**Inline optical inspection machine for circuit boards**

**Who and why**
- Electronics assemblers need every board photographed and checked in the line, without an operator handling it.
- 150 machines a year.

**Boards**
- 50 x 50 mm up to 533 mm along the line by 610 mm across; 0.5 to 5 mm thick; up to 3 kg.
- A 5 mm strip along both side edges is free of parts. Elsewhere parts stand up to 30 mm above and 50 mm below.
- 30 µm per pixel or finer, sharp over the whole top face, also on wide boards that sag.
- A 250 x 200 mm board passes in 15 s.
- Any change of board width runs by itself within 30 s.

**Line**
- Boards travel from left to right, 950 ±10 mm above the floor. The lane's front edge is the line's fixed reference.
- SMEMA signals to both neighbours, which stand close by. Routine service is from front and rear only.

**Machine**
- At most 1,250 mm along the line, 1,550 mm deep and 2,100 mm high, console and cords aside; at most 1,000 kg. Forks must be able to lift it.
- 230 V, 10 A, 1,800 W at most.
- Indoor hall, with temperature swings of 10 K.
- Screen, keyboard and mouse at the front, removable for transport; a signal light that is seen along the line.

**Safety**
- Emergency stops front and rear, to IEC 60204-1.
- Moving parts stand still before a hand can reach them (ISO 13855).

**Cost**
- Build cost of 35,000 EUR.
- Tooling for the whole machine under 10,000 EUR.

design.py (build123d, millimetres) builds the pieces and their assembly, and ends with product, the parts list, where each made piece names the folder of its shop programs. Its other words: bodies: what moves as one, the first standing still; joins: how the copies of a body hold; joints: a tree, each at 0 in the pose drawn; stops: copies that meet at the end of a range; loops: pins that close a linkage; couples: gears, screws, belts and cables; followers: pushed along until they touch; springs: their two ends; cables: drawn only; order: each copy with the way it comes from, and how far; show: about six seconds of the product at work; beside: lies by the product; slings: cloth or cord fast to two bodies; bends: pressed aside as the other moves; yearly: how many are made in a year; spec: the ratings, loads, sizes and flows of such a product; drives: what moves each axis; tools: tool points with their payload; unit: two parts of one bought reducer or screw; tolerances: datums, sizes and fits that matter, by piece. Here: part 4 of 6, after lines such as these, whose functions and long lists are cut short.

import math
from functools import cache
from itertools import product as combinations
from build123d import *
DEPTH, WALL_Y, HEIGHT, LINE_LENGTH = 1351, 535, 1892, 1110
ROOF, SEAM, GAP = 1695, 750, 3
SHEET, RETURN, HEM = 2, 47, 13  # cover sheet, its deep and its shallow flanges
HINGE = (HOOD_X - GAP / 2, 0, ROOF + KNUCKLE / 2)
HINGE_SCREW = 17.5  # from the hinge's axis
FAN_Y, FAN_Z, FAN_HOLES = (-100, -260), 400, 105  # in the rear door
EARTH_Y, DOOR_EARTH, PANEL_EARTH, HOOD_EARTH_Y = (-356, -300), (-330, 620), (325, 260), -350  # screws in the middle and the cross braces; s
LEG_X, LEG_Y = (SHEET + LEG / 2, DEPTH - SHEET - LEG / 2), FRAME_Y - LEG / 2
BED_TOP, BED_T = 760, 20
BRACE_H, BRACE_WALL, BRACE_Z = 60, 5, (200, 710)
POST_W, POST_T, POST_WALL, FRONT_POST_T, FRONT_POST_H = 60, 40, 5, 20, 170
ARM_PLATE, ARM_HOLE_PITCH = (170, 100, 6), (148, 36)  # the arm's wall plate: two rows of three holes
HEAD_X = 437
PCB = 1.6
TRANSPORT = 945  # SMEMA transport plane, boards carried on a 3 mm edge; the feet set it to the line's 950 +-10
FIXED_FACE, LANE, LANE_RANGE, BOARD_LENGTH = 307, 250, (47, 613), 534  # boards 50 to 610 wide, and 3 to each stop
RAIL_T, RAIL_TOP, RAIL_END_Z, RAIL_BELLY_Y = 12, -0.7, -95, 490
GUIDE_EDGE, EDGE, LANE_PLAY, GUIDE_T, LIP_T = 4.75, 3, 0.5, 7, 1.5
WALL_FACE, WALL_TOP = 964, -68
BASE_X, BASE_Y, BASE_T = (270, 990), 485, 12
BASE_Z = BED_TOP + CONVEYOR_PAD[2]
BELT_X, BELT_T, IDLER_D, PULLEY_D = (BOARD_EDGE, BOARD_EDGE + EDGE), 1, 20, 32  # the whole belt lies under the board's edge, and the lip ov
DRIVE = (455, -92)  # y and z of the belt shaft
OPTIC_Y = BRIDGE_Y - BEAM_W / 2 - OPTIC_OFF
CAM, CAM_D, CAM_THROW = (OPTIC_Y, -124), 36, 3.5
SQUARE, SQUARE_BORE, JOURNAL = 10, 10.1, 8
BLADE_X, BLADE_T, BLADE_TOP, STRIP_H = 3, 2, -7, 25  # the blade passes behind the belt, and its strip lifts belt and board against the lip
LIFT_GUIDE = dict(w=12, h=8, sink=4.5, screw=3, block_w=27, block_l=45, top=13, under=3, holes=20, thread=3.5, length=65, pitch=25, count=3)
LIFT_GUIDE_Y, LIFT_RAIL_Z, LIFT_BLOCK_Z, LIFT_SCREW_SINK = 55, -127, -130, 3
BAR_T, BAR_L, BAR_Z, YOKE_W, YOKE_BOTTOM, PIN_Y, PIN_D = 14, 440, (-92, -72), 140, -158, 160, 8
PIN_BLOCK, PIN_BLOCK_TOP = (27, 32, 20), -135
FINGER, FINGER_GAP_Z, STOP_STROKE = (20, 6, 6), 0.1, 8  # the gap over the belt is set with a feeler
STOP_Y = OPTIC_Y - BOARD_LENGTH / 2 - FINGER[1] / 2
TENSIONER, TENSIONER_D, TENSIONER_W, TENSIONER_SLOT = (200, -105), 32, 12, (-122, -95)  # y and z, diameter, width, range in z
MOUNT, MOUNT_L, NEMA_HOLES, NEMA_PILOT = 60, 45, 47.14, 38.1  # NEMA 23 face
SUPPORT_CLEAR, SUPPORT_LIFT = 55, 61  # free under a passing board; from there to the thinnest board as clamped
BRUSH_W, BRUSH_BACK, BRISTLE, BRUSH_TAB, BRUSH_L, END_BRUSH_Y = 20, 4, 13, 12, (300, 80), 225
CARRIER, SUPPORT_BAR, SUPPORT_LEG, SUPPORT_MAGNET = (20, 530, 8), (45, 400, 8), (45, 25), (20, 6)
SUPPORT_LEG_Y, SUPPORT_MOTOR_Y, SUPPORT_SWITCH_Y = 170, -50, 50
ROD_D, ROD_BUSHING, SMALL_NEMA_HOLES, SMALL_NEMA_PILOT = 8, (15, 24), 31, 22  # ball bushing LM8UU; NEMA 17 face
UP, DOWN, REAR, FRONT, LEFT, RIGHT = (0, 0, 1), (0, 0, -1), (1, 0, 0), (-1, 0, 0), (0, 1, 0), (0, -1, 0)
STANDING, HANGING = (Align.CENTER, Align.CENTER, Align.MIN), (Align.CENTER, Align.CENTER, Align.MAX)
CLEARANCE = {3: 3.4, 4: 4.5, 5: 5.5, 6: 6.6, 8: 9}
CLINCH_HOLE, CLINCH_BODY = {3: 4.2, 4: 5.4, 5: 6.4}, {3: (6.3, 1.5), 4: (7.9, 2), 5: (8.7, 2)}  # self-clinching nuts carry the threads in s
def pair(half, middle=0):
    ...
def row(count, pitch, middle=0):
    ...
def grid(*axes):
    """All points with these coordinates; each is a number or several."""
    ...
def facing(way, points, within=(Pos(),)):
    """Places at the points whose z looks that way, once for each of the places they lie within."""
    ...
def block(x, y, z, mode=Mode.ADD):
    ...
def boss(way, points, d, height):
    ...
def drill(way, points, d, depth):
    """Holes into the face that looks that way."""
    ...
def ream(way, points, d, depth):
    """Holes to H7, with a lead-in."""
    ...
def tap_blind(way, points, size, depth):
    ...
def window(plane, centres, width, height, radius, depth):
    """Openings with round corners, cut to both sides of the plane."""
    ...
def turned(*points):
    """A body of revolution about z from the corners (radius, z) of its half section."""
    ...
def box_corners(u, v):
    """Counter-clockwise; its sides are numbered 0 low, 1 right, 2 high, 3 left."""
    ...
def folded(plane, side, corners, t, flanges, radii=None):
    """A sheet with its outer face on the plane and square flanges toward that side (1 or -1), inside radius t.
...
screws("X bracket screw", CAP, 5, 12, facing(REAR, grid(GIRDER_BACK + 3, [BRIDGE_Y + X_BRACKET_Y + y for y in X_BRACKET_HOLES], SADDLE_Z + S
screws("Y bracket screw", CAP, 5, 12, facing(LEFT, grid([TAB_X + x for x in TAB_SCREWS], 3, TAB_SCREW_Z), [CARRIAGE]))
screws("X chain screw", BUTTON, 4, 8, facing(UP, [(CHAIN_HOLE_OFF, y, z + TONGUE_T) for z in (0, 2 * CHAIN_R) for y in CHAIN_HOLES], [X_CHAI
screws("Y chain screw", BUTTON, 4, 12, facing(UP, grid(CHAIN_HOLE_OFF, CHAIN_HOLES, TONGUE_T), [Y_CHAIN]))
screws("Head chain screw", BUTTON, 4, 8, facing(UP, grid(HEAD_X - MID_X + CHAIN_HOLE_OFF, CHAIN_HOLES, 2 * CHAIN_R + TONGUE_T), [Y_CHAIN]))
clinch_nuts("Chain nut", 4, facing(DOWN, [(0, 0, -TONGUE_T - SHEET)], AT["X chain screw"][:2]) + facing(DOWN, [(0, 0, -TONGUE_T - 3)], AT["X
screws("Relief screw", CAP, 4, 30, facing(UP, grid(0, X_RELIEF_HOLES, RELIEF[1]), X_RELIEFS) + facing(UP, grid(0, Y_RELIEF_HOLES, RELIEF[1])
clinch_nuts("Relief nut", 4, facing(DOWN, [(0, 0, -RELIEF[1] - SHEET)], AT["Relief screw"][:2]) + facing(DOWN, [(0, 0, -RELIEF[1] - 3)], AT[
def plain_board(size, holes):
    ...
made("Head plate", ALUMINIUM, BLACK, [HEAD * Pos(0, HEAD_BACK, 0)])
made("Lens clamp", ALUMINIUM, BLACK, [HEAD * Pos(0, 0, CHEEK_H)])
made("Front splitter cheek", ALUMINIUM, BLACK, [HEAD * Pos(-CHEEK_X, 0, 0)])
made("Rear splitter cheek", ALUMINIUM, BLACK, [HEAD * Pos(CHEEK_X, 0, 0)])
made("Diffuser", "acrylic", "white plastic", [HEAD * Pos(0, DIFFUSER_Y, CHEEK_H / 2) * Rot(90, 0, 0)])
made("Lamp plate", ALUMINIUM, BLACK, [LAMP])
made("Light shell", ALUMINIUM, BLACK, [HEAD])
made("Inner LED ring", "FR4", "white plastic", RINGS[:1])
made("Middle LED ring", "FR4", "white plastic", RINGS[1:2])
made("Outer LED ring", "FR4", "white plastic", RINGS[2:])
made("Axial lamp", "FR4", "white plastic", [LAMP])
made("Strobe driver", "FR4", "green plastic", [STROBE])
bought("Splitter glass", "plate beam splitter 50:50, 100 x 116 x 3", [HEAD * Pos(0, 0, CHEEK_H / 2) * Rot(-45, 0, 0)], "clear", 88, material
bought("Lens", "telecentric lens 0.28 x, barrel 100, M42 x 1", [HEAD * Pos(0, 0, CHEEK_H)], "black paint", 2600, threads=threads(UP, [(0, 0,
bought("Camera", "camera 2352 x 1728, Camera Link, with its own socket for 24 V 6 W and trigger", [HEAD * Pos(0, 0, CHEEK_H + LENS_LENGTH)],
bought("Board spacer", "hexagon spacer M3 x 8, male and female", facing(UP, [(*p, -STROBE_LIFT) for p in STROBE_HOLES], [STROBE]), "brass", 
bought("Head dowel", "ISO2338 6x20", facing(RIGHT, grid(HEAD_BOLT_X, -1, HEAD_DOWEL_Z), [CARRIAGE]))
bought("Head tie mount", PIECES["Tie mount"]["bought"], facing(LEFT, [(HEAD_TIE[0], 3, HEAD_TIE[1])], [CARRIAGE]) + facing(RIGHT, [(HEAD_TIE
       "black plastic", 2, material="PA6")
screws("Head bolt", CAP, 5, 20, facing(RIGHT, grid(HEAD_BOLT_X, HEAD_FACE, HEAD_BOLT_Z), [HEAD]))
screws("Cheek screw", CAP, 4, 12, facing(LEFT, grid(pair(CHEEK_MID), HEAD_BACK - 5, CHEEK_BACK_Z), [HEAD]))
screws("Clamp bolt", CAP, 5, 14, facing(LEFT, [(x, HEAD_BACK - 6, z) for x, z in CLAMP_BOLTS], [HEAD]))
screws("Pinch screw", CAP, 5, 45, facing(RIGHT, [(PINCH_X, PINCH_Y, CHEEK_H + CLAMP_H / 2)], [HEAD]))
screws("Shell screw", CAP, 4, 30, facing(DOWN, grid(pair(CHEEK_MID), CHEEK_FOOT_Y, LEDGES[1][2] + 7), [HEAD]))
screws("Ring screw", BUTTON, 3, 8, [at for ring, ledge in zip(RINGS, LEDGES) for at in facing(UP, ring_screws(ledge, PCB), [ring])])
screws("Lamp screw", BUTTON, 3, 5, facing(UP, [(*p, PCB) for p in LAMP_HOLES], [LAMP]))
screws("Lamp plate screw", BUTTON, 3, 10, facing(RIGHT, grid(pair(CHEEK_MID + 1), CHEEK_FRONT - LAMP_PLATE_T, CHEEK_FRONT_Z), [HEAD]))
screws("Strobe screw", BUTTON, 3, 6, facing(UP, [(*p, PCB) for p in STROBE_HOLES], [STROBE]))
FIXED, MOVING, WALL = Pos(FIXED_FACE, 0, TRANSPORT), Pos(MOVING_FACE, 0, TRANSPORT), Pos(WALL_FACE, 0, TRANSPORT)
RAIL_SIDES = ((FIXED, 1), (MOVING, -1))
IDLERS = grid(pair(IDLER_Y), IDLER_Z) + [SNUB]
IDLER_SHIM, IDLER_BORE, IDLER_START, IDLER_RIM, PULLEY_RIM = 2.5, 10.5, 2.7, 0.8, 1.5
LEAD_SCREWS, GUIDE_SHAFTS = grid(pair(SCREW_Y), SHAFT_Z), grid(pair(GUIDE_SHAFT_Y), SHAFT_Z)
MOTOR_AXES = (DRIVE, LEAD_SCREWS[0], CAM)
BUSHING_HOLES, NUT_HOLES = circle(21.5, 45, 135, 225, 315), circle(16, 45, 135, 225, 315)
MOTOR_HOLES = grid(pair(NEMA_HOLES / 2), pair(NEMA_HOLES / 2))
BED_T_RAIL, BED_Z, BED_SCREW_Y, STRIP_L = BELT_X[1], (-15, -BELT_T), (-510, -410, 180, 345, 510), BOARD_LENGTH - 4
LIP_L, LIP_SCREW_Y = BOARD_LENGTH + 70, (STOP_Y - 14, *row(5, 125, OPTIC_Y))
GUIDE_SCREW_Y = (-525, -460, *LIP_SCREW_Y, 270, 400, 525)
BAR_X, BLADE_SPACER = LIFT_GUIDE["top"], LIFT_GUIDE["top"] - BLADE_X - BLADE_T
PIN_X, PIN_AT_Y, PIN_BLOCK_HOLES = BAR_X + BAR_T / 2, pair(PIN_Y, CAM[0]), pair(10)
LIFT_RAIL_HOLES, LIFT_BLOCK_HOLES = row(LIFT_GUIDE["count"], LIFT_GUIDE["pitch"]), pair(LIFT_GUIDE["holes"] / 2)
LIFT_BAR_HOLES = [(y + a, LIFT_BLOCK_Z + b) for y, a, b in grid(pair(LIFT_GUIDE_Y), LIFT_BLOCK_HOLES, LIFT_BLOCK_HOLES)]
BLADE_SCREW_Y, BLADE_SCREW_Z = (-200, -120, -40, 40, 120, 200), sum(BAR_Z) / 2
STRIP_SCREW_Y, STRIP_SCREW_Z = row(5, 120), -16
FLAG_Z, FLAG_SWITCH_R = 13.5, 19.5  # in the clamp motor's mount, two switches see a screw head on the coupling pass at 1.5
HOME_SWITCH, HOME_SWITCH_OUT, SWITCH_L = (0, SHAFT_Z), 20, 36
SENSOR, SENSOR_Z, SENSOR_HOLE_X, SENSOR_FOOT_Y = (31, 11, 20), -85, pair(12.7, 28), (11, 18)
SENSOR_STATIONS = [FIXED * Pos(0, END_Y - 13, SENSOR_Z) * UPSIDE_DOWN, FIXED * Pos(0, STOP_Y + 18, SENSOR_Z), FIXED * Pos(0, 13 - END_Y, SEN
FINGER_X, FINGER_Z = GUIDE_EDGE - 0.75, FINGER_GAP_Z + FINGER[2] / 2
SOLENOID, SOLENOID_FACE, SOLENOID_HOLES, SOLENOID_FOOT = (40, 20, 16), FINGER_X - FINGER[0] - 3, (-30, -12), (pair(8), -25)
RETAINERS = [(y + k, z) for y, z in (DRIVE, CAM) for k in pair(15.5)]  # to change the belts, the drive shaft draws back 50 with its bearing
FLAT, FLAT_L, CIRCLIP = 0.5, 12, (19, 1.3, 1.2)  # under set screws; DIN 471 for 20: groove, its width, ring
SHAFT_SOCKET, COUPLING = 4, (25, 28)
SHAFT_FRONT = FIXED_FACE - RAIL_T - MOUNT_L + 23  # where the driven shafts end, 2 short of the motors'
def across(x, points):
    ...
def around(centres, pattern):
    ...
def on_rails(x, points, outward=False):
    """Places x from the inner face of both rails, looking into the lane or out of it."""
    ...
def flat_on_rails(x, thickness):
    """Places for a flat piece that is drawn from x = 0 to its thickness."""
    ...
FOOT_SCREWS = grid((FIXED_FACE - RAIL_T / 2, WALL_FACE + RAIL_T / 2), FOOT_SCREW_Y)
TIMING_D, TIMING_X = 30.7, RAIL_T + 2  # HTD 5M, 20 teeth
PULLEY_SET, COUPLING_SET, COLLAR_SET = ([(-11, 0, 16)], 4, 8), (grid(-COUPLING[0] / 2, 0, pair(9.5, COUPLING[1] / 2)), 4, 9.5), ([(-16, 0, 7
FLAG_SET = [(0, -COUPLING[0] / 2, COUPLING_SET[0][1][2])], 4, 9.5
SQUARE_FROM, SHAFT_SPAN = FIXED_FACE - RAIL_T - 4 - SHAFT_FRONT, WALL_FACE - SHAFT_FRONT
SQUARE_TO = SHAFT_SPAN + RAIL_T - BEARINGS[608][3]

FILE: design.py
@cache
def make_stop_finger():
    length, width, height = FINGER
    with BuildPart() as finger:
        block((-length, 0), pair(width / 2), pair(height / 2))
        tap_blind(FRONT, [(-length, 0, 0)], 3, 8)
    return finger.part


MOTOR_FACE = -RAIL_T - MOUNT_L
MOUNTS, MOTORS = (facing(FRONT, across(x, MOTOR_AXES), [FIXED]) for x in (-RAIL_T, MOTOR_FACE))
NUTS, BUSHINGS = (facing(REAR, across(RAIL_T, axes), [MOVING]) for axes in (LEAD_SCREWS, GUIDE_SHAFTS))
PIN_BLOCKS = [rail * Pos(0, y, PIN_BLOCK_TOP) * Rot(0, 0, 90 - 90 * side) for rail, side in RAIL_SIDES for y in PIN_AT_Y]
LIFT_BARS = [rail * Pos(side * BAR_X, CAM[0], 0) * Rot(0, 0, 90 - 90 * side) for rail, side in RAIL_SIDES]
LIFT_RAILS = [rail * Plane((0, y, LIFT_RAIL_Z), x_dir=(0, side, 0), z_dir=(side, 0, 0)).location for rail, side in RAIL_SIDES for y in pair(LIFT_GUIDE_Y, CAM[0])]
STOP = FIXED * Pos(0, STOP_Y, 0)
WIDTH_TRAVEL = [width - LANE for width in LANE_RANGE]
STEPPER, GEARMOTOR = "stepper motor NEMA 23, 1.2 N m, 48 V 2.8 A", "geared DC motor 30:1, NEMA 23 flange, 2 N m, 24 V 1 A"
LEAD_SCREW, PUSH_SOLENOID = "lead screw Tr12 x 3, ends machined, with bronze flange nut", "push solenoid 24 V 5 W, stroke 8, with return spring"
SWITCH, TENSION_ROLLER = "inductive proximity switch M8 x 1, range 4 on all metals, 24 V PNP", "belt tension roller 32 x 12 on ball bearings, with M8 stud"
MINI_RAIL = "miniature ball rail guide size 12, 65 long, one long block, preloaded"


def on_top(z):
    """Strips on the rails' top edges; the rear one is the same piece turned over."""
    return [FIXED * Pos(0, 0, z), MOVING * Pos(0, 0, z) * Rot(0, 180, 0)]


made("Conveyor base", ALUMINIUM, BLACK, [Pos(sum(BASE_X) / 2, 0, BASE_Z)])
made("Fixed rail", ALUMINIUM, BLACK, [FIXED])
made("Moving rail", ALUMINIUM, BLACK, [MOVING])
made("Rear wall", ALUMINIUM, BLACK, [WALL])
made("Belt bed", STAINLESS, "stainless steel", flat_on_rails(0, BED_T_RAIL))
made("Short belt bed", STAINLESS, "stainless steel", flat_on_rails(0, BED_T_RAIL))
made("Long guide", ALUMINIUM, BLACK, on_top(RAIL_TOP + GUIDE_T / 2))
made("Short guide", ALUMINIUM, BLACK, on_top(RAIL_TOP + GUIDE_T / 2))
made("Clamp lip", STAINLESS, "stainless steel", on_top(RAIL_TOP + GUIDE_T + LIP_T / 2))
made("Clamp blade", STAINLESS, "stainless steel", [at * Pos(0, CAM[0], 0) for at in flat_on_rails(BLADE_X, BLADE_T)])
made("Clamp strip", STAINLESS, "stainless steel", [at * Pos(0, CAM[0], 0) for at in flat_on_rails(BELT_X[0], EDGE)])
made("Lift bar", ALUMINIUM, BLACK, LIFT_BARS)
made("Pin block", ALUMINIUM, BLACK, PIN_BLOCKS)
made("Clamp spring", "spring steel", "steel", [at * Pos(PIN_X, 0, 0) for at in PIN_BLOCKS])
made("Drive pulley", ALUMINIUM, BRIGHT, on_rails(0, [DRIVE]))
made("Eccentric", ACETAL, "black plastic", [at * Rot(0, 0, turn) for at, turn in zip(on_rails(0, [CAM]), (0, 180))])
made("Idler", ALUMINIUM, BRIGHT, on_rails(0, IDLERS))
made("Square shaft", "steel C45", "blackened steel", facing(REAR, across(SHAFT_FRONT - FIXED_FACE, (DRIVE, CAM)), [FIXED]))
made("Guide shaft", "hardened shaft steel", "steel", facing(REAR, across(-SHAFT_SOCKET, GUIDE_SHAFTS), [FIXED]))
made("Motor mount", ALUMINIUM, BLACK, MOUNTS)
made("Sensor bracket", STAINLESS, "stainless steel", SENSOR_STATIONS)
made("Solenoid bracket", STAINLESS, "stainless steel", [STOP])
made("Stop finger", ACETAL, "black plastic", [STOP * Pos(FINGER_X, 0, FINGER_Z)])
bearings("Idler bearing", 624, on_rails(IDLER_SHIM, IDLERS))
bearings("Hub bearing", 6804, on_rails(-7, (DRIVE, CAM)))
bearings("Shaft bearing", 608, facing(FRONT, across(0, LEAD_SCREWS), [FIXED]) + facing(REAR, across(0, LEAD_SCREWS) + across(SQUARE_TO - SHAFT_SPAN, (DRIVE, CAM)), [WALL]))
bought("Circlip", "circlip DIN 471 20 x 1.2", on_rails(-BEARINGS[6804][3], (DRIVE, CAM), True), "blackened steel", 1.3, material="spring steel", flexible=True)
bought("Retaining washer", "large washer DIN 9021 M4", facing(REAR, across(RAIL_T, RETAINERS), [WALL]), ZINC, 0.8, material="steel")
bought("Tension stud", TENSION_ROLLER, facing(REAR, across(RAIL_T, [TENSIONER]), [WALL]), "steel", 22, threads=threads(UP, [(0, 0, 0)], 8, RAIL_T + 10, male=True))
bought("Tension roller", TENSION_ROLLER, facing(REAR, across(TIMING_X, [TENSIONER]), [WALL]), BRIGHT, 35)
bought("Tension washer", "ISO7089 M8", facing(FRONT, across(0, [TENSIONER]), [WALL]))
bought("Tension nut", "ISO4032 M8", facing(FRONT, across(-1.6, [TENSIONER]), [WALL]))
bought("Idler shim", "spacer ring 4 x 6.8 x 2.5", on_rails(0, IDLERS), "steel")
bought("Idler screw", "ultra-low head screw M4 x 16", on_rails(IDLER_SHIM + 5, IDLERS), "stainless steel", 2, threads=threads(UP, [(0, 0, 0)], 4, 16, male=True))
bought("Edge belt", "endless elastic flat belt 3 x 1 x 2310 with woven core, 15 N at 3 % stretch, static-dissipative", flat_on_rails(BELT_X[0], BELT_X[1] - BELT_X[0]), "#2f5d50 rubber", 9, material="TPU")
bought("Width belt", "toothed belt HTD 1700-5M-9", [WALL * Pos(TIMING_X + 1.5, 0, 0)], "black rubber", 55, material="rubber CR")
bought("Width pulley", "toothed pulley HTD 20-5M-9 with hub, bore 8", facing(REAR, across(TIMING_X, LEAD_SCREWS), [WALL]), BRIGHT, 35, threads=threads(FRONT, *PULLEY_SET))
bought("Lead screw", LEAD_SCREW, facing(REAR, across(SHAFT_FRONT - FIXED_FACE, LEAD_SCREWS), [FIXED]), "blackened steel", 500, material="steel")
bought("Lead nut", LEAD_SCREW, NUTS, "bronze", 110, material="bronze")
bought("Ball bushing", "flanged linear ball bushing LMF20UU", BUSHINGS, "steel", 180)
COLLAR_X = LANE_RANGE[0] + LANE_PLAY + 2 * GUIDE_EDGE - 22 - 14, WALL_FACE - FIXED_FACE - 14
bought("Stop collar", "shaft collar DIN 705 A20", [FIXED * Pos(x, y, z) * Rot(math.copysign(70, -y), 90, 0) for x in COLLAR_X for y, z in GUIDE_SHAFTS], "blackened steel", 52,
       threads=threads(FRONT, *COLLAR_SET))  # their screws look outward, under the lift bars and over the lead screws
bought("Stepper", STEPPER, MOTORS[:2], "black paint", 680)
bought("Stepper shaft", STEPPER, MOTORS[:2], "steel", 27)
bought("Gearmotor", GEARMOTOR, MOTORS[2:], "zinc steel", 560)
bought("Gearmotor shaft", GEARMOTOR, MOTORS[2:], "steel", 27)
bought("Coupling", "bellows coupling 25 x 28, bores 8", facing(REAR, across(SHAFT_FRONT - FIXED_FACE - 1 - COUPLING[1] / 2, MOTOR_AXES), [FIXED]), BRIGHT, 28, threads=threads(FRONT, *COUPLING_SET) + threads(RIGHT, *FLAG_SET))
bought("Lift rail", MINI_RAIL, LIFT_RAILS, "steel", 42)
bought("Lift block", MINI_RAIL, [at * Pos(0, LIFT_BLOCK_Z - LIFT_RAIL_Z, 0) for at in LIFT_RAILS], "steel", 54, threads=threads(UP, grid(LIFT_BLOCK_HOLES, LIFT_BLOCK_HOLES, BAR_X), 3, LIFT_GUIDE["thread"]))
bought("Blade spacer", "spacer sleeve 3.2 x 8 x 8", facing(FRONT, grid(0, BLADE_SCREW_Y, BLADE_SCREW_Z), LIFT_BARS), BRIGHT, 1, material="aluminium")
bought("Lift pin", "ISO2338 8x90", [at * Pos(PIN_X, 0, 1 - PIN_BLOCK[2]) for at in PIN_BLOCKS])
bought("Board sensor", "photoelectric sensor with background suppression, 24 V PNP", SENSOR_STATIONS, "dark grey plastic", 15)
bought("Conveyor switch", SWITCH, [at for way in (LEFT, RIGHT) for at in facing(way, [(0, -way[1] * FLAG_SWITCH_R, FLAG_Z)], MOUNTS[2:])] + facing(FRONT, across(-HOME_SWITCH_OUT, [HOME_SWITCH]), [WALL]), "nickel", 14,
       threads=threads(UP, [(0, 0, -0.5)], 8, SWITCH_L - 0.5, male=True, pitch=1))  # clamp open, clamp shut, width home

bought("Conveyor switch nut", "ISO4035 M8x1", facing(DOWN, [(0, 0, FLAG_SWITCH_R - MOUNT / 2)], AT["Conveyor switch"][:2]) + facing(REAR, across(RAIL_T, [HOME_SWITCH]), [WALL]))
bought("Solenoid", PUSH_SOLENOID, [STOP * Pos(SOLENOID_FACE, 0, FINGER_Z)], ZINC, 70, threads=threads(DOWN, grid(SOLENOID_HOLES, 0, -SOLENOID[2] / 2), 3, 5))
bought("Plunger", PUSH_SOLENOID, facing(REAR, [(SOLENOID_FACE, 0, FINGER_Z)], [STOP]), "steel", 9, threads=threads(UP, [(0, 0, 9)], 3, 6, male=True))
bought("Base dowel", "ISO2338 6x16", [Pos(*BASE_DOWELS[0], BED_TOP + 1)])
bought("Relieved pin", "diamond locating pin 6 m6 x 16", [Pos(*BASE_DOWELS[1], BED_TOP + 1)], "steel", 3, material="steel")
screws("Pulley set screw", SET, 4, 6, facing(FRONT, [(FLAT - JOURNAL / 2 - 6, 0, z) for *_, z in PULLEY_SET[0]], AT["Width pulley"]))
screws("Coupling set screw", SET, 4, 8, facing(FRONT, [(FLAT - JOURNAL / 2 - 8, 0, z) for *_, z in COUPLING_SET[0]], AT["Coupling"]))
screws("Flag screw", CAP, 4, 10, facing(RIGHT, [(0, -JOURNAL / 2 - 10, FLAG_SET[0][0][2])], AT["Coupling"][2:]))
screws("Retaining screw", BUTTON, 4, 10, facing(UP, [(0, 0, 1)], AT["Retaining washer"]))
screws("Collar set screw", SET, 6, 6, facing(FRONT, COLLAR_SET[0], AT["Stop collar"]))
screws("Base bolt", CAP, 6, 12, facing(UP, [(*p, BASE_Z + BASE_T - 6.5) for p in BASE_BOLTS]))
screws("Foot screw", CAP, 6, 16, facing(DOWN, [(*p, BASE_Z + 7) for p in FOOT_SCREWS]))
screws("Bed screw", BUTTON, 3, 16, on_rails(-RAIL_T, grid(BED_SCREW_Y, sum(BED_Z) / 2), True))
screws("Guide screw", BUTTON, 4, 16, [rail * Pos(-side * RAIL_T / 2, y, RAIL_TOP + GUIDE_T + LIP_T * (y in LIP_SCREW_Y)) for rail, side in RAIL_SIDES for y in GUIDE_SCREW_Y])
screws("Pin block screw", CAP, 5, 20, facing(FRONT, grid(-RAIL_T, PIN_BLOCK_HOLES, -PIN_BLOCK[2] / 2), PIN_BLOCKS))
screws("Blade screw", BUTTON, 3, 16, facing(UP, [(0, 0, BLADE_SPACER + BLADE_T)], AT["Blade spacer"]))
screws("Strip screw", BUTTON, 3, 5, on_rails(BLADE_X, grid([CAM[0] + y for y in STRIP_SCREW_Y], STRIP_SCREW_Z), True))
screws("Lift rail screw", CAP, 3, 10, facing(UP, grid(0, LIFT_RAIL_HOLES, LIFT_GUIDE["h"] - LIFT_GUIDE["sink"]), LIFT_RAILS))
screws("Lift block screw", CAP, 3, 14, facing(REAR, across(BAR_T - LIFT_SCREW_SINK, LIFT_BAR_HOLES), LIFT_BARS))
screws("Bushing screw", CAP, 5, 20, facing(UP, [(*p, 8) for p in BUSHING_HOLES], BUSHINGS))
screws("Nut screw", CAP, 4, 16, facing(UP, [(*p, 6) for p in NUT_HOLES], NUTS))
screws("Guide shaft screw", CAP, 8, 20, facing(FRONT, across(-RAIL_T, GUIDE_SHAFTS), [FIXED]) + facing(REAR, across(RAIL_T, GUIDE_SHAFTS), [WALL]))
screws("Motor screw", CAP, 5, 60, facing(UP, [(*p, 5) for p in MOTOR_HOLES], MOTORS))
screws("Sensor bracket screw", BUTTON, 3, 16, facing(FRONT, grid(-RAIL_T, SENSOR_FOOT_Y, 0), SENSOR_STATIONS))
screws("Sensor screw", BUTTON, 3, 14, facing(RIGHT, grid(SENSOR_HOLE_X, -SENSOR[1], 0), SENSOR_STATIONS))
screws("Solenoid screw", BUTTON, 3, 6, facing(DOWN, grid([SOLENOID_FACE + x for x in SOLENOID_HOLES], 0, FINGER_Z - SOLENOID[2] / 2 - SHEET), [STOP]))
screws("Solenoid bracket screw", BUTTON, 5, 12, facing(FRONT, grid(-RAIL_T - SHEET, *SOLENOID_FOOT), [STOP]))


# ================================================================ board support
# For wide boards, which sag: three brush strips on a lift of their own. It stands anywhere in the lane on four magnets, and touches neither rail, so it suits
# every lane from 135 up, and the width's homing, which opens the lane, leaves it alone. While it is plugged in, the controller closes the lane no further than the
# place taught for it, and runs belts and width only with the brushes down; a rail that met it would slide it on its magnets with 30 N. For narrow lanes it lifts out.
SUPPORT = Pos(HEAD_X, OPTIC_Y, TRANSPORT)
CARRIER_TOP = -SUPPORT_CLEAR - BRISTLE - BRUSH_BACK
SUPPORT_TOP = CARRIER_TOP - CARRIER[2]
SUPPORT_UNDER = SUPPORT_TOP - SUPPORT_BAR[2]
SUPPORT_LEG_H, ROD_L = TRANSPORT + SUPPORT_UNDER - BED_TOP - SUPPORT_MAGNET[1], SUPPORT_BAR[2] + ROD_BUSHING[1] + SUPPORT_LIFT
LEG_TOP_HOLES, LEG_MAGNET_X, SUPPORT_MOTOR_HOLES = pair(16), pair(12.5), grid(pair(SMALL_NEMA_HOLES / 2), pair(SMALL_NEMA_HOLES / 2))
BRUSH_SCREW_Y = [y for middle, length in ((0, BRUSH_L[0]), (-END_BRUSH_Y, BRUSH_L[1]), (END_BRUSH_Y, BRUSH_L[1])) for y in pair((length - BRUSH_TAB) / 2, middle)]
SUPPORT_MOTOR_H, SUPPORT_SCREW_D, SUPPORT_SCREW_L, SUPPORT_SCREW_END = 40, 6.35, 100, 7


@cache
def make_support_bar():
    """It straddles the clamp's shaft on two legs, and carries the motor."""
    t = SUPPORT_BAR[2]
    with BuildPart() as bar:
        Box(*SUPPORT_BAR, align=HANGING)
        drill(UP, grid(0, pair(SUPPORT_LEG_Y), 0), CLEARANCE[ROD_D], t)
        drill(UP, grid(LEG_TOP_HOLES, pair(SUPPORT_LEG_Y), 0), CLEARANCE[4], t)
        drill(UP, [(0, SUPPORT_MOTOR_Y, 0)], SMALL_NEMA_PILOT + 0.5, t)
        drill(UP, [(x, SUPPORT_MOTOR_Y + y, 0) for x, y in SUPPORT_MOTOR_HOLES], CLEARANCE[3], t)
        drill(UP, [(0, SUPPORT_SWITCH_Y, 0)], 8, t)
    return bar.part


@cache
def make_support_leg():
    with BuildPart() as leg:
        Box(*SUPPORT_LEG, SUPPORT_LEG_H, align=HANGING)
        ream(UP, [(0, 0, 0)], ROD_BUSHING[0], SUPPORT_LEG_H)
        tap_blind(UP, grid(LEG_TOP_HOLES, 0, 0), 4, 10)
        tap_blind(DOWN, grid(LEG_MAGNET_X, 0, -SUPPORT_LEG_H), 4, 10)
    return leg.part


@cache
def make_brush_carrier():
    t = CARRIER[2]
    with BuildPart() as carrier:
        Box(*CARRIER, align=HANGING)
        drill(UP, grid(0, pair(SUPPORT_LEG_Y), 0), CLEARANCE[4], t)
        drill(UP, [(0, SUPPORT_MOTOR_Y, 0)], 4, t)
        drill(UP, grid(0, BRUSH_SCREW_Y, 0), 3, t)
    return carrier.part


@cache
def make_brush(length):
    """Its tufts give way to the parts under a board."""
    with BuildPart() as brush:
        Box(BRUSH_W, length, BRUSH_BACK, align=STANDING)
        boss(UP, grid(pair(4.5), row((length - 2 * BRUSH_TAB) // 10, 10), BRUSH_BACK), 5, BRISTLE)
        drill(UP, grid(0, pair((length - BRUSH_TAB) / 2), BRUSH_BACK), CLEARANCE[3], BRUSH_BACK)
    return brush.part


@cache
def make_support_rod():
    with BuildPart() as rod:
        turned((0, -ROD_L), (ROD_D / 2 - 0.5, -ROD_L), (ROD_D / 2, 0.5 - ROD_L), (ROD_D / 2, 0), (0, 0))
        drill(UP, [(0, 0, 0)], 4, 10)
        drill(DOWN, [(0, 0, -ROD_L)], 4, 10)
    return rod.part


@cache
def make_support_motor():
    """Its rotor is the nut of the screw that passes through it."""
    with BuildPart() as motor:
        Box(42, 42, SUPPORT_MOTOR_H, align=HANGING)
        chamfer(motor.edges().filter_by(Axis.Z), 3)
        boss(UP, [(0, 0, 0)], SMALL_NEMA_PILOT, 2)
        drill(UP, [(0, 0, 2)], SUPPORT_SCREW_D + 0.1, SUPPORT_MOTOR_H + 2)
        drill(UP, [(*p, 0) for p in SUPPORT_MOTOR_HOLES], 3, 5)
    return motor.part


@cache
def make_support_screw():
    with BuildPart() as screw:
        turned((0, -SUPPORT_SCREW_L), (SUPPORT_SCREW_D / 2, -SUPPORT_SCREW_L), (SUPPORT_SCREW_D / 2, 0), (2, 0), (2, SUPPORT_SCREW_END), (0, SUPPORT_SCREW_END))
    return screw.part


@cache
def make_support_magnet():
    d, height = SUPPORT_MAGNET
    with BuildPart() as magnet:
        turned((0, -height), (d / 2, -height), (d / 2, 0), (2, 0), (2, 7), (0, 7))
    return magnet.part


LINEAR_STEPPER = "linear stepper motor NEMA 17 with through screw, lead 8, 40 N at 100 mm/s, 48 V 1.5 A"
SUPPORT_LEGS, SUPPORT_RODS = (facing(UP, grid(0, pair(SUPPORT_LEG_Y), z), [SUPPORT]) for z in (SUPPORT_UNDER, SUPPORT_TOP))

made("Support bar", ALUMINIUM, BLACK, [SUPPORT * Pos(0, 0, SUPPORT_TOP)])
made("Support leg", ALUMINIUM, BRIGHT, SUPPORT_LEGS)
made("Brush carrier", ALUMINIUM, BLACK, [SUPPORT * Pos(0, 0, CARRIER_TOP)])
bought("Long brush", "static-dissipative lath brush 20 x 300", [SUPPORT * Pos(0, 0, CARRIER_TOP)], "black plastic", 35, material="PA6")
bought("Short brush", "static-dissipative lath brush 20 x 80", facing(UP, grid(0, pair(END_BRUSH_Y), CARRIER_TOP), [SUPPORT]), "black plastic", 10, material="PA6")
bought("Support rod", "hardened and ground shaft 8 x 93, both ends tapped M4", SUPPORT_RODS, "steel", 35, material="steel", threads=threads(UP, [(0, 0, 0)], 4, 10) + threads(DOWN, [(0, 0, -ROD_L)], 4, 10))
bought("Support bushing", "linear ball bushing LM8UU", [at * Pos(0, 0, -ROD_BUSHING[1]) for at in SUPPORT_LEGS], "steel", 16)
bought("Support washer", PIECES["Retaining washer"]["bought"], facing(DOWN, [(0, 0, -ROD_L)], SUPPORT_RODS), ZINC, 0.8, material="steel")
bought("Support motor", LINEAR_STEPPER, [SUPPORT * Pos(0, SUPPORT_MOTOR_Y, SUPPORT_UNDER)], "black paint", 290, threads=threads(UP, [(*p, 0) for p in SUPPORT_MOTOR_HOLES], 3, 5))
bought("Support screw", LINEAR_STEPPER, [SUPPORT * Pos(0, SUPPORT_MOTOR_Y, SUPPORT_TOP)], "steel", 24, threads=threads(UP, [(0, 0, SUPPORT_SCREW_END)], 4, SUPPORT_SCREW_END, male=True))
bought("Support magnet", "pot magnet 20 with M4 stud, 30 N", facing(UP, grid(LEG_MAGNET_X, 0, -SUPPORT_LEG_H), SUPPORT_LEGS), ZINC, 11, threads=threads(UP, [(0, 0, 7)], 4, 7, male=True))
bought("Support switch", SWITCH, [SUPPORT * Pos(0, SUPPORT_SWITCH_Y, SUPPORT_TOP - 1)], "nickel", 14, threads=PIECES["Conveyor switch"]["threads"])  # brushes down
bought("Support switch nut", "ISO4035 M8x1", facing(DOWN, [(0, SUPPORT_SWITCH_Y, SUPPORT_UNDER)], [SUPPORT]))
screws("Support leg screw", BUTTON, 4, 16, facing(UP, grid(LEG_TOP_HOLES, 0, SUPPORT_BAR[2]), SUPPORT_LEGS))
screws("Support motor screw", BUTTON, 3, 12, facing(UP, [(*p, SUPPORT_BAR[2]) for p in SUPPORT_MOTOR_HOLES], AT["Support motor"]))
screws("Carrier screw", BUTTON, 4, 16, facing(UP, [(0, 0, CARRIER[2])], SUPPORT_RODS))
screws("Rod screw", BUTTON, 4, 8, facing(UP, [(0, 0, 1)], AT["Support washer"]))
screws("Brush screw", BUTTON, 3, 10, facing(UP, grid(0, BRUSH_SCREW_Y, CARRIER_TOP + BRUSH_BACK), [SUPPORT]))


# ================================================================ electrical bay
FLOOR_Z, FLOOR_T, FLOOR_SIZE = BRACE_Z[0] + BRACE_H / 2, 3, (SIDE_BRACE_L - 6, 2 * LEG_Y + 40)
PLATE_Z, PLATE_W, PLATE_FLANGE = FLOOR_Z + FLOOR_T, 780, 36
PLATE_H = BRACE_Z[1] - BRACE_H / 2 - PLATE_Z
PLATE = Plane((PLATE_X, 0, PLATE_Z), x_dir=LEFT, z_dir=REAR).location  # units are drawn with z out of the plate and y up
DIN_V, DIN_LENGTH, DIN_HOLES = 110, 560, row(4, 170)  # top-hat rail 35 x 7.5, EN 60715
DIN_U, UNIT_V = -80, 330
BOXES = {"Servo drive": ((55, 160, 135), (340, 270, 200)), "Motion controller": ((45, 160, 115), (130,)), "Stepper driver": ((34, 106, 76), (74, 30, -14))}  # size, places
FILTER, FILTER_U = (56, 90, 40), 300
MODULES = {"Terminal block": ((60, 56, 42), (-310,)), "Circuit breaker": ((36, 84, 72), (-250, -210, -170)), "Contactor": ((45, 76, 86), (-115, -65)),
           "Safety relay": ((45, 100, 112), (-15,)), "Control supply": ((62, 124, 114), (48,)), "Motor supply": ((62, 124, 114), (120,)), "Fuse block": ((25, 72, 56), (180,))}
IO_BOARD, IO_HOLES, IO_AT, IO_LIFT = (190, 100), grid(row(3, 90), pair(45)), (-138, UNIT_V), 8
IO_PLUGS = dict(zip(("entry sensor", "stop sensor", "exit sensor", "clamp open", "clamp shut", "width home", "support down", "start", "stop", "supply"), grid(row(6, 12, -44) + row(4, 14, 36), -38)))
IO_PLUGS |= dict(zip(("camera", "tower", "solenoid", "clamp motor", "fan 1", "fan 2", "upstream", "downstream", "strobe"), grid((-77, *row(5, 12, -38), 14, 30, 60), 38)), controller=(82, -2), safety=(-80, 14))
PLATE_WINDOW, PAN_WINDOW = ((-290, UNIT_V), 90, 110), ((800, 200), 70, 50)  # centre, width, height
PLUG_H, CARD_Y, CARD_Z = 8, row(6, 21, -100), (50, 130)
COMPUTER, COMPUTER_AT = (450, 430, 177), (480, -120)
COMPUTER_HOLES = grid(pair(180), pair(COMPUTER[1] / 2 + 12))
EARTH_STUD, LUG_T, LUG_END, PAN_GLAND = (-330, 200), 0.8, (15, 0, 2), (755, 130)


def tab_holes(size):
    return grid(0, pair(size[1] / 2 + PLUG_H + 6))


UNIT_HOLES = [(u, UNIT_V + v) for size, places in BOXES.values() for u in places for _, v in tab_holes(size)] + [(FILTER_U, DIN_V + v) for _, v in tab_holes(FILTER)]
PLATE_NUTS = UNIT_HOLES + grid([DIN_U + u for u in DIN_HOLES], DIN_V)
PAN_NUTS = grid(PLATE_SCREW_X, CROSS_HOLES) + around([COMPUTER_AT], COMPUTER_HOLES)


@cache
def make_floor_pan():
    with BuildPart() as pan:
        with BuildSketch():
            RectangleRounded(*FLOOR_SIZE, 5)
        extrude(amount=FLOOR_T)
        window(Plane.XY, [(PAN_WINDOW[0][0] - DEPTH / 2, PAN_WINDOW[0][1])], *PAN_WINDOW[1:], 15, FLOOR_T)  # for the console's leads
        drill(UP, grid(FLOOR_HOLES, pair(LEG_Y), FLOOR_T), CLEARANCE[6], FLOOR_T)
        drill(UP, [(x - DEPTH / 2, y, FLOOR_T) for x, y in PAN_NUTS], CLINCH_HOLE[5], FLOOR_T)
        drill(UP, [(PAN_GLAND[0] - DEPTH / 2, PAN_GLAND[1], FLOOR_T)], 12.5, FLOOR_T)
    return pan.part


@cache
def make_electrical_plate():
    centre, width, height = PLATE_WINDOW
    with BuildPart() as plate:
        folded(Plane.XY, -1, box_corners(pair(PLATE_W / 2), (0, PLATE_H)), SHEET, {0: PLATE_FLANGE, 2: PLATE_FLANGE})
        window(Plane.XY, [centre], width, height, 15, SHEET)
        drill(UP, [(*p, 0) for p in PLATE_NUTS], CLINCH_HOLE[4], SHEET)
        drill(UP, [(IO_AT[0] + u, IO_AT[1] + v, 0) for u, v in IO_HOLES], CLINCH_HOLE[3], SHEET)
        drill(UP, [(*EARTH_STUD, 0)], 5, SHEET)
        drill(RIGHT, grid(CROSS_HOLES, 0, PLATE_SCREW_X - PLATE_X), CLEARANCE[6], SHEET)
        drill(LEFT, grid(CROSS_HOLES, PLATE_H, PLATE_SCREW_X - PLATE_X), CLEARANCE[6], SHEET)
    return plate.part


@cache
def make_grommet(width, height, t):
    """Round the edge of a window in a sheet that lies under z = 0."""
    with BuildPart() as grommet:
        with BuildSketch(Plane.XY.offset(1.5)):
            RectangleRounded(width + 6, height + 6, 18)
        extrude(amount=-t - 3)
        with BuildSketch():
            Rectangle(2 * width, 2 * height)
            RectangleRounded(width, height, 15, mode=Mode.SUBTRACT)
        extrude(amount=-t, mode=Mode.SUBTRACT)
        window(Plane.XY, [(0, 0)], width - 4, height - 4, 13, t + 3)
    return grommet.part


@cache
def make_earth_lug():
    with BuildPart() as lug:
        turned(*box_corners((2.65, 5), (0, LUG_T)))
        block((4, 8), pair(2), (0, LUG_T))
        boss(FRONT, [LUG_END], 3.9, 8)
    return lug.part


@cache
def make_din_rail():
    with BuildPart() as rail:
        with BuildSketch(Plane.YZ):
            Polygon((-13.5, 0), (13.5, 0), (13.5, 6.5), (17.5, 6.5), (17.5, 7.5), (12.5, 7.5), (12.5, 1), (-12.5, 1), (-12.5, 7.5), (-17.5, 7.5), (-17.5, 6.5), (-13.5, 6.5), align=None)
        extrude(amount=DIN_LENGTH / 2, both=True)
        drill(UP, grid(DIN_HOLES, 0, 1), CLEARANCE[4], 1)
    return rail.part


@cache
def make_module(width, height, depth):
    """A unit for the top-hat rail: a clip behind, a terminal shoulder above and below, a nose in front."""
    with BuildPart() as module:
        block(pair(width / 2), pair(height / 2), (3, 0.75 * depth))
        block(pair(width / 2), pair(height / 2 - 16), (0.75 * depth, depth))
        block(pair(width), pair(17.6), (6.4, 7.5), Mode.SUBTRACT)
        block(pair(width), pair(15), (0, 7), Mode.SUBTRACT)
        drill(UP, grid(row(max(int(width // 14), 1), 12), pair(height / 2 - 8), 0.75 * depth), 6, 5)
    return module.part


@cache
def make_box_unit(width, height, depth):
    """A case on a tab at each end, with cooling slots in its side and plug-in terminals in front, above and below."""
    with BuildPart() as case:
        block(pair(width / 2), pair(height / 2), (0, depth))
        block(pair(min(width / 2, 15)), pair(height / 2 + PLUG_H + 12), (0, 2))
        drill(UP, [(*p, 2) for p in tab_holes((width, height))], CLEARANCE[4], 2)
        block(pair(6), pair(height / 2 + PLUG_H), (0.45 * depth, 0.95 * depth))
        for v in row(3, 0.3 * height):
            block(pair(6), pair(0.11 * height, v), (depth, depth + 10))
        for v in row(6, 0.12 * height):
            block((width / 2 - 2, width / 2), pair(3, v), (0.2 * depth, 0.8 * depth), Mode.SUBTRACT)
    return case.part


@cache
def make_io_board():
    return plain_board(IO_BOARD, IO_HOLES)


@cache
def make_computer():
    length, width, height = COMPUTER
    with BuildPart() as case:
        block(pair(length / 2), pair(width / 2), (0, height))
        block(pair(length / 2 - 20), pair(width / 2 + 22), (0, 2))
        drill(UP, [(*p, 2) for p in COMPUTER_HOLES], CLEARANCE[5], 2)
        block((-length / 2, 3 - length / 2), (30, 180), (90, 160), Mode.SUBTRACT)  # drive bays
        for z in row(8, 16, height / 2):
            block((-length / 2, 3 - length / 2), (-180, -20), pair(4, z), Mode.SUBTRACT)
        for y in CARD_Y:
            block((length / 2, length / 2 + 6), pair(6, y), CARD_Z)  # card sockets
    return case.part


@cache
def make_fan():
    with BuildPart() as fan:
        with BuildSketch():
            RectangleRounded(120, 120, 6)
            Circle(57, mode=Mode.SUBTRACT)
            Circle(22)
            with PolarLocations(39, 7):
                Rectangle(40, 6, rotation=15)
            with Locations(*grid(pair(FAN_HOLES / 2), pair(FAN_HOLES / 2))):
                Circle(2, mode=Mode.SUBTRACT)
        extrude(amount=25)
    return fan.part


@cache
def make_button(mushroom):
    """A 22 mm operator, drawn from the panel's face, with its contacts in the barrel."""
    head = [(15, 10), (11, 10), (11, 16), (20, 16), (20, 23), (15, 28), (0, 28)] if mushroom else [(15, 8), (13, 10), (11, 10), (11, 12), (0, 12)]
    with BuildPart() as button:
        turned((0, -42), (9, -42), (9, -16), (11, -16), (11, 0), (15, 0), *head)
    return button.part


@cache
def make_isolator():
    with BuildPart() as switch:
        block(pair(24), pair(24), (-52, -SHEET))
        boss(UP, [(0, 0, -SHEET)], 21, 12)
        block(pair(3.5), pair(9), (10, 26))
        drill(UP, grid(ISOLATOR_HOLES, ISOLATOR_HOLES, -SHEET), 4, 10)
    return switch.part


@cache
def make_gland():
    with BuildPart() as gland:
        turned((5.2, -15), (10, -15), (10, 0), (11, 0), (11, 18), (8, 24), (5.2, 24))
        with BuildSketch():
            RegularPolygon(12, 6, major_radius=False)
            Circle(6, mode=Mode.SUBTRACT)
        extrude(amount=5)
    return gland.part


@cache
def make_small_gland():
    with BuildPart() as gland:
        turned((3.1, -10), (6, -10), (6, 0), (7.5, 0), (7.5, 16), (5, 20), (3.1, 20))
        with BuildSketch():
            RegularPolygon(7.5, 6, major_radius=False)
            Circle(4, mode=Mode.SUBTRACT)
        extrude(amount=3.5)
    return gland.part


@cache
def make_panel_socket(square):
    with BuildPart() as socket:
        with BuildSketch():
            RectangleRounded(46, 30, 5)
        extrude(amount=2.5)
        turned((0, -22), (SOCKET_D / 2, -22), (SOCKET_D / 2, 12), (0, 12))
        if square:
            block(pair(6), pair(5), (0, 12), Mode.SUBTRACT)
        else:
            drill(UP, [(0, 0, 12)], 19, 9)
        drill(UP, grid(SOCKET_HOLES, 0, 2.5), CLEARANCE[3], 2.5)
    return socket.part


def in_pocket(frame, points):
    """Places on the inner face of a pocket, looking out of the cabinet."""
    return [frame * Plane((-SHEET, y, z), x_dir=RIGHT, z_dir=FRONT).location for y, z in points]


BUTTONS = in_pocket(CONTROLS, grid(BUTTON_Y, 0))
STOP_BUTTONS = BUTTONS[:1] + in_pocket(SOCKETS, [REAR_STOP])
FANS = facing(REAR, grid(0, FAN_Y, FAN_Z), [BACK])
# Earth points: studs in the plate, the rear door, the front door, the hood and the rear panel; screws in the middle brace, a front and a rear brace, and the top cross.
STUD_LUGS, SCREW_LUGS = ([Plane(at, x_dir=lead, z_dir=out).location for at, lead, out in points] for points in (
    (((PLATE_X, EARTH_STUD[0], PLATE_Z + EARTH_STUD[1]), DOWN, REAR), ((DEPTH, -DOOR_EARTH[0], DOOR_EARTH[1]), DOWN, FRONT), ((0, *DOOR_EARTH), DOWN, REAR), ((HINGE[0] - HINGE_SCREW, HOOD_EARTH_Y, ROOF - SHEET), LEFT, DOWN),
     ((DEPTH - SHEET, -PANEL_EARTH[0], PANEL_EARTH[1]), LEFT, FRONT)),
    (((PLATE_X, EARTH_Y[0], BRACE_Z[1]), DOWN, REAR), ((LEG_X[0], EARTH_Y[1], BRACE_Z[1] - BRACE_H / 2), FRONT, DOWN), ((LEG_X[1], -EARTH_Y[1], BRACE_Z[1] - BRACE_H / 2), REAR, DOWN),
     ((TOP_CROSS_X[0] - POST_W / 2, CROSS_HOLES[0], TOP_RAIL_Z), DOWN, FRONT))))
BUTTON_THREAD = threads(UP, [(0, 0, 0)], 22, 16, male=True, pitch=1)
made("Floor pan", GALVANISED, ZINC, [Pos(DEPTH / 2, 0, FLOOR_Z)])
made("Electrical plate", GALVANISED, ZINC, [PLATE])
made("IO board", "FR4", "green plastic", [PLATE * Pos(*IO_AT, IO_LIFT)])
for name, what, finish, grams in (("Servo drive", "servo drive 230 V, 3 A, 9 A peak, with 24 V logic supply, quick stop, safe torque off, braking resistor and dynamic brake", "dark grey plastic", 1200),
                                  ("Motion controller", "motion controller for 3 servo and 3 stepper axes, with position-triggered outputs, 24 V 10 W", "#27447a paint", 800),
                                  ("Stepper driver", "stepper driver 48 V 4.2 A, with safe torque off", "black paint", 280)):
    bought(name, what, facing(UP, grid(BOXES[name][1], UNIT_V, 0), [PLATE]), finish, grams)
for name, what, finish, grams in (("Terminal block", "earth terminal block 4 mm2, 12 ways", "#3f9142 plastic", 110), ("Circuit breaker", "circuit breaker, two poles, C6, 230 V", "light grey plastic", 230),
                                  ("Contactor", "contactor 230 V 9 A, coil 24 V, with mirror contact", "dark grey plastic", 480), ("Safety relay", "safety relay, two channels, instant and 0.2 s delayed contacts, monitored reset, 24 V", "yellow plastic", 360),
                                  ("Control supply", "power supply 230 V to 24 V 10 A", BRIGHT, 1000), ("Motor supply", "power supply 230 V to 48 V 5 A", BRIGHT, 1000),
                                  ("Fuse block", "fuse terminal block, three ways, with fuses 5 x 20 T 2.5 A", "dark grey plastic", 60)):
    bought(name, what + ", with spring clip for top-hat rail", facing(UP, grid(MODULES[name][1], DIN_V, 0), [PLATE]), finish, grams)
bought("Mains filter", "mains filter 230 V 16 A", [PLATE * Pos(FILTER_U, DIN_V, 0)], "tin", 450)
bought("DIN rail", "top-hat rail 35 x 7.5, EN 60715", [PLATE * Pos(DIN_U, DIN_V, 0)], ZINC, 190, material="steel")
bought("Plate grommet", "edge grommet for a window 90 x 110", [PLATE * Pos(*PLATE_WINDOW[0], 0)], "black rubber", material="rubber EPDM")
bought("Pan grommet", "edge grommet for a window 70 x 50", [Pos(*PAN_WINDOW[0], PLATE_Z)], "black rubber", material="rubber EPDM")
bought("Board standoff", "STANDOFF M3x10", facing(UP, [(IO_AT[0] + u, IO_AT[1] + v, -SHEET) for u, v in IO_HOLES], [PLATE]))
for name, (centre, length, width) in zip(("Front", "Rear"), CABLE_WINDOWS):
    bought(name + " bed grommet", f"edge grommet for a window {length} x {width}", [Pos(*centre, BED_TOP)], "black rubber", material="rubber EPDM")
clinch_nuts("Plate nut", 4, facing(DOWN, [(*p, -SHEET) for p in PLATE_NUTS], [PLATE]))
clinch_nuts("Pan nut", 5, facing(DOWN, [(*p, FLOOR_Z) for p in PAN_NUTS]))
bought("Earth lug", "ring terminal M5 for 2.5 mm2, on bare metal", STUD_LUGS + SCREW_LUGS, "tin", 1, material="copper")
bought("Earth stud", "STUD M5x15", facing(UP, [(0, 0, -SHEET)], STUD_LUGS))
bought("Earth nut", "ISO4032 M5", facing(UP, [(0, 0, LUG_T)], STUD_LUGS))
bought("Computer", "industrial computer 230 V 350 W with Camera Link frame grabber", [Pos(*COMPUTER_AT, PLATE_Z)], "dark grey paint", 16000)
bought("Fan", "fan 120 x 25, 24 V 4 W", FANS, "black plastic", 170, threads=threads(DOWN, grid(pair(FAN_HOLES / 2), pair(FAN_HOLES / 2), 0), 4, 25))
bought("Emergency stop", "emergency stop button 22 mm, two break contacts, 24 V", STOP_BUTTONS, "red plastic", 45, threads=BUTTON_THREAD)
bought("Stop disc", "self-adhesive yellow disc 60 x 1 with hole 31, for an emergency stop", STOP_BUTTONS, "yellow plastic", 3)  # round the button's collar
for name, at, finish in zip(("Reset", "Start", "Stop"), BUTTONS[1:], ("blue plastic", "green plastic", "black plastic")):
    bought(name + " button", "push button 22 mm, 24 V", [at], finish, 25, threads=BUTTON_THREAD)
bought("Button nut", "panel nut M22 x 1", [at * Pos(0, 0, -SHEET - 5) for at in STOP_BUTTONS + BUTTONS[1:]], "black plastic", 3, threads=threads(UP, [(0, 0, 5)], 22, 5, pitch=1))
bought("Isolator", "lockable isolator switch, two poles, 230 V 16 A", in_pocket(SOCKETS, [ISOLATOR]), "red plastic", 140, threads=threads(UP, grid(ISOLATOR_HOLES, ISOLATOR_HOLES, -SHEET), 4, 10))
bought("Gland", "cable gland M20 x 1.5 with strain relief", in_pocket(SOCKETS, [GLAND]), "light grey plastic", 10, threads=threads(UP, [(0, 0, 0)], 20, 15, male=True, pitch=1.5))
bought("Gland nut", "ISO4035 M20x1.5", [at * Pos(0, 0, -SHEET - 10) for at in AT["Gland"]])
bought("Cord grip", "self-adhesive cable tie mount 28 x 28, with a tie round the console's leads", [Pos(PAN_WINDOW[0][0] + 5, PAN_WINDOW[0][1] - 45, PLATE_Z)], "black plastic", 2, material="PA6")
bought("Pan gland", "cable gland M12 x 1.5 with strain relief", [Pos(*PAN_GLAND, PLATE_Z)], "light grey plastic", 4, threads=threads(UP, [(0, 0, 0)], 12, 10, male=True, pitch=1.5))
bought("Pan gland nut", "ISO4035 M12x1.5", facing(DOWN, [(*PAN_GLAND, FLOOR_Z)]))
bought("Line socket", "round socket, 14 poles, SMEMA", in_pocket(SOCKETS, LINE_SOCKETS), "black plastic", 20)
bought("Network socket", "RJ45 panel socket", in_pocket(SOCKETS, [NET_SOCKET]), "nickel", 25)
clinch_nuts("Socket nut", 3, facing(DOWN, grid(SOCKET_HOLES, 0, -SHEET), AT["Line socket"] + AT["Network socket"]))
screws("Earth screw", CAP, 5, 8, facing(UP, [(0, 0, LUG_T)], SCREW_LUGS))
screws("Floor screw", BUTTON, 5, 10, facing(UP, grid([DEPTH / 2 + x for x in FLOOR_HOLES], pair(LEG_Y), PLATE_Z)))
screws("Plate screw", CAP, 5, 8, facing(UP, grid(PLATE_SCREW_X, CROSS_HOLES, PLATE_Z + SHEET)) + facing(DOWN, grid(PLATE_SCREW_X, CROSS_HOLES, PLATE_Z + PLATE_H - SHEET)))
screws("Unit screw", BUTTON, 4, 6, facing(UP, [(*p, 2) for p in UNIT_HOLES], [PLATE]))
screws("DIN rail screw", BUTTON, 4, 6, facing(UP, grid(DIN_HOLES, 0, 1), AT["DIN rail"]))
screws("IO board screw", BUTTON, 3, 6, facing(UP, [(*p, PCB) for p in IO_HOLES], AT["IO board"]))
screws("Computer screw", CAP, 5, 8, facing(UP, [(*p, 2) for p in COMPUTER_HOLES], AT["Computer"]))
screws("Fan screw", BUTTON, 4, 12, facing(DOWN, grid(pair(FAN_HOLES / 2), pair(FAN_HOLES / 2), -SHEET), FANS))
screws("Isolator screw", BUTTON, 4, 10, facing(UP, grid(ISOLATOR_HOLES, ISOLATOR_HOLES, 0), AT["Isolator"]))
screws("Socket screw", BUTTON, 3, 6, facing(UP, grid(SOCKET_HOLES, 0, 2.5), AT["Line socket"] + AT["Network socket"]))


TRAY, HANDLE_SPAN = (660, 220, 16), 160
TRAY_HOLES, TRAY_PIN, VESA_HOLES = grid(pair(80), pair(40)), (16, 40), grid(pair(50), pair(50))  # the pin of the tray's bracket drops into the arm's head
MONITOR_HOLES = [(x, -70, 150 + z) for x, z in VESA_HOLES]


@cache
def make_keyboard_tray():
    length, depth, rim = TRAY
    with BuildPart() as tray:
        folded(Plane.XY, 1, box_corners(pair(length / 2), pair(depth / 2)), 1.5, {0: rim, 2: rim})
        drill(UP, [(*p, 1.5) for p in TRAY_HOLES], CLEARANCE[5], 1.5)
        drill(LEFT, grid(pair(HANDLE_SPAN / 2), depth / 2, rim / 2 + 2), CLEARANCE[4], 1.5)
    return tray.part


@cache
def make_tray_handle():
    with BuildPart() as handle:
        with BuildLine() as bow:
            FilletPolyline((-HANDLE_SPAN / 2, 0), (-HANDLE_SPAN / 2, 40), (HANDLE_SPAN / 2, 40), (HANDLE_SPAN / 2, 0), radius=18)
        with BuildSketch(Plane.XZ):
            with Locations((-HANDLE_SPAN / 2, 0)):
                Circle(5)
        sweep(path=bow.line)
        drill(RIGHT, grid(pair(HANDLE_SPAN / 2), 0, 0), 4, 12)
    return handle.part


@cache
def make_tray_bracket():
    """Plate, tilting pivot and link, drawn from the tray's underside, with the pin that the console arm takes."""
    d, length = TRAY_PIN
    with BuildPart() as bracket:
        with BuildSketch():
            RectangleRounded(190, 110, 6)
        extrude(amount=6)
        block(pair(35), pair(25), (6, 30))
        boss(REAR, [(-42, 0, 30)], 36, 84)
        with BuildSketch(Plane.XY.offset(22)):
            SlotCenterPoint((0, -50), (0, 0), 40)
        extrude(amount=24)
        boss(UP, [(0, -100, 46)], d - 0.1, length)
        drill(DOWN, [(*p, 0) for p in TRAY_HOLES], 5, 6)
    return bracket.part


@cache
def make_console_arm():
    """Wall plate, swivel, lifting arm and head, swung flat; x is up when it is mounted. Raised, it holds the tray about 1050 and the monitor's middle 1300 over the floor."""
    length, width, t = ARM_PLATE
    side, reach, post = 90, 300, 230
    with BuildPart() as arm:
        with BuildSketch():
            RectangleRounded(length, width, 8)
            with Locations(*ARM_HOLES):
                Circle(CLEARANCE[8] / 2, mode=Mode.SUBTRACT)
        extrude(amount=t)
        block(pair(45), pair(18), (t, 34))
        boss(REAR, [(-52, 0, 34)], 44, 104)  # swivel
        block((-45, -5), (0, side), (20, 48))
        boss(UP, [(-25, side, 0)], 76, 64)  # shoulder of the lifting arm
        boss(UP, [(-25, side, 64)], 44, 4)
        with BuildSketch(Plane.YZ.offset(-25)):
            with Locations((side, 32)):
                RectangleRounded(56, 52, 12)
        extrude(amount=reach)
        boss(UP, [(reach - 25, side, 0)], 70, 64)
        boss(REAR, [(reach - 75, side + 50, 32)], 36, post)  # the head's post
        drill(FRONT, [(reach - 75, side + 50, 32)], TRAY_PIN[0], TRAY_PIN[1] + 2)
        block(pair(60, reach + post - 135), pair(60, side + 50), (48, 54))  # VESA 100
        drill(UP, [(reach + post - 135 + x, side + 50 + y, 54) for x, y in VESA_HOLES], CLEARANCE[4], 6)
    return arm.part


@cache
def make_monitor():
    with BuildPart() as monitor:
        with BuildSketch(Plane.XZ):
            with Locations((0, 150)):
                RectangleRounded(480, 300, 6)
        extrude(amount=24)
        block(pair(170), (-70, -24), (0, 240))
        block(pair(222), (-2, 0), (24, 284), Mode.SUBTRACT)
        drill(RIGHT, MONITOR_HOLES, 4, 12)  # VESA 100
    return monitor.part


@cache
def make_keyboard():
    with BuildPart() as keyboard:
        with BuildSketch():
            RectangleRounded(450, 165, 8)
        extrude(amount=20)
        with BuildSketch(Plane.XY.offset(20)):
            for count, middle in ((14, 76), (3, -95), (4, -172)):
                with Locations(*grid(row(count, 19, middle), (*row(5, 19, 20), -48))):
                    Rectangle(16, 16)
        extrude(amount=7)
    return keyboard.part


@cache
def make_mouse():
    with BuildPart() as mouse:
        with BuildSketch():
            SlotOverall(112, 60, rotation=90)
        extrude(amount=32)
        fillet(mouse.edges().group_by(Axis.Z)[-1], 24)
    return mouse.part


@cache
def make_mains_plug():
    """CEE 7/7, drawn from where the cord enters."""
    with BuildPart() as plug:
        turned((0, 0), (7, 0), (9, 20), (18.5, 32), (18.5, 58), (0, 58))
        boss(UP, grid(pair(9.5), 0, 58), 4.8, 19)
    return plug.part


TRAY_AT = Pos(350, 700, TRAY[2]) * Rot(0, 180, 0)
made("Keyboard tray", DC01, WHITE, [TRAY_AT])
bought("Tray handle", "bow handle 10 x 160, M4", [TRAY_AT * Pos(0, TRAY[1] / 2, TRAY[2] / 2 + 2)], "black paint", 45, threads=threads(RIGHT, grid(pair(HANDLE_SPAN / 2), 0, 0), 4, 12))
screws("Handle screw", BUTTON, 4, 10, facing(RIGHT, grid(pair(HANDLE_SPAN / 2), -1.5, 0), AT["Tray handle"]))
bought("Tray bracket", "tilting keyboard tray bracket with pivot pin 16", [TRAY_AT * Rot(0, 180, 0)], "black paint", 900, threads=threads(DOWN, [(*p, 0) for p in TRAY_HOLES], 5, 6))
screws("Tray screw", BUTTON, 5, 8, facing(UP, [(*p, 1.5) for p in TRAY_HOLES], [TRAY_AT]))
bought("Console arm", "jointed monitor and keyboard arm with wall plate", [Pos(815, 660, 0)], "light grey paint", 4200)
screws("Console bolt", CAP, 8, 20, facing(FRONT, [(0, *p) for p in CONSOLE_BOLTS]))
bought("Monitor", "monitor 20 inch, 230 V 30 W", [Pos(1050, 1140, 0)], "black plastic", 3600, threads=threads(RIGHT, MONITOR_HOLES, 4, 12))
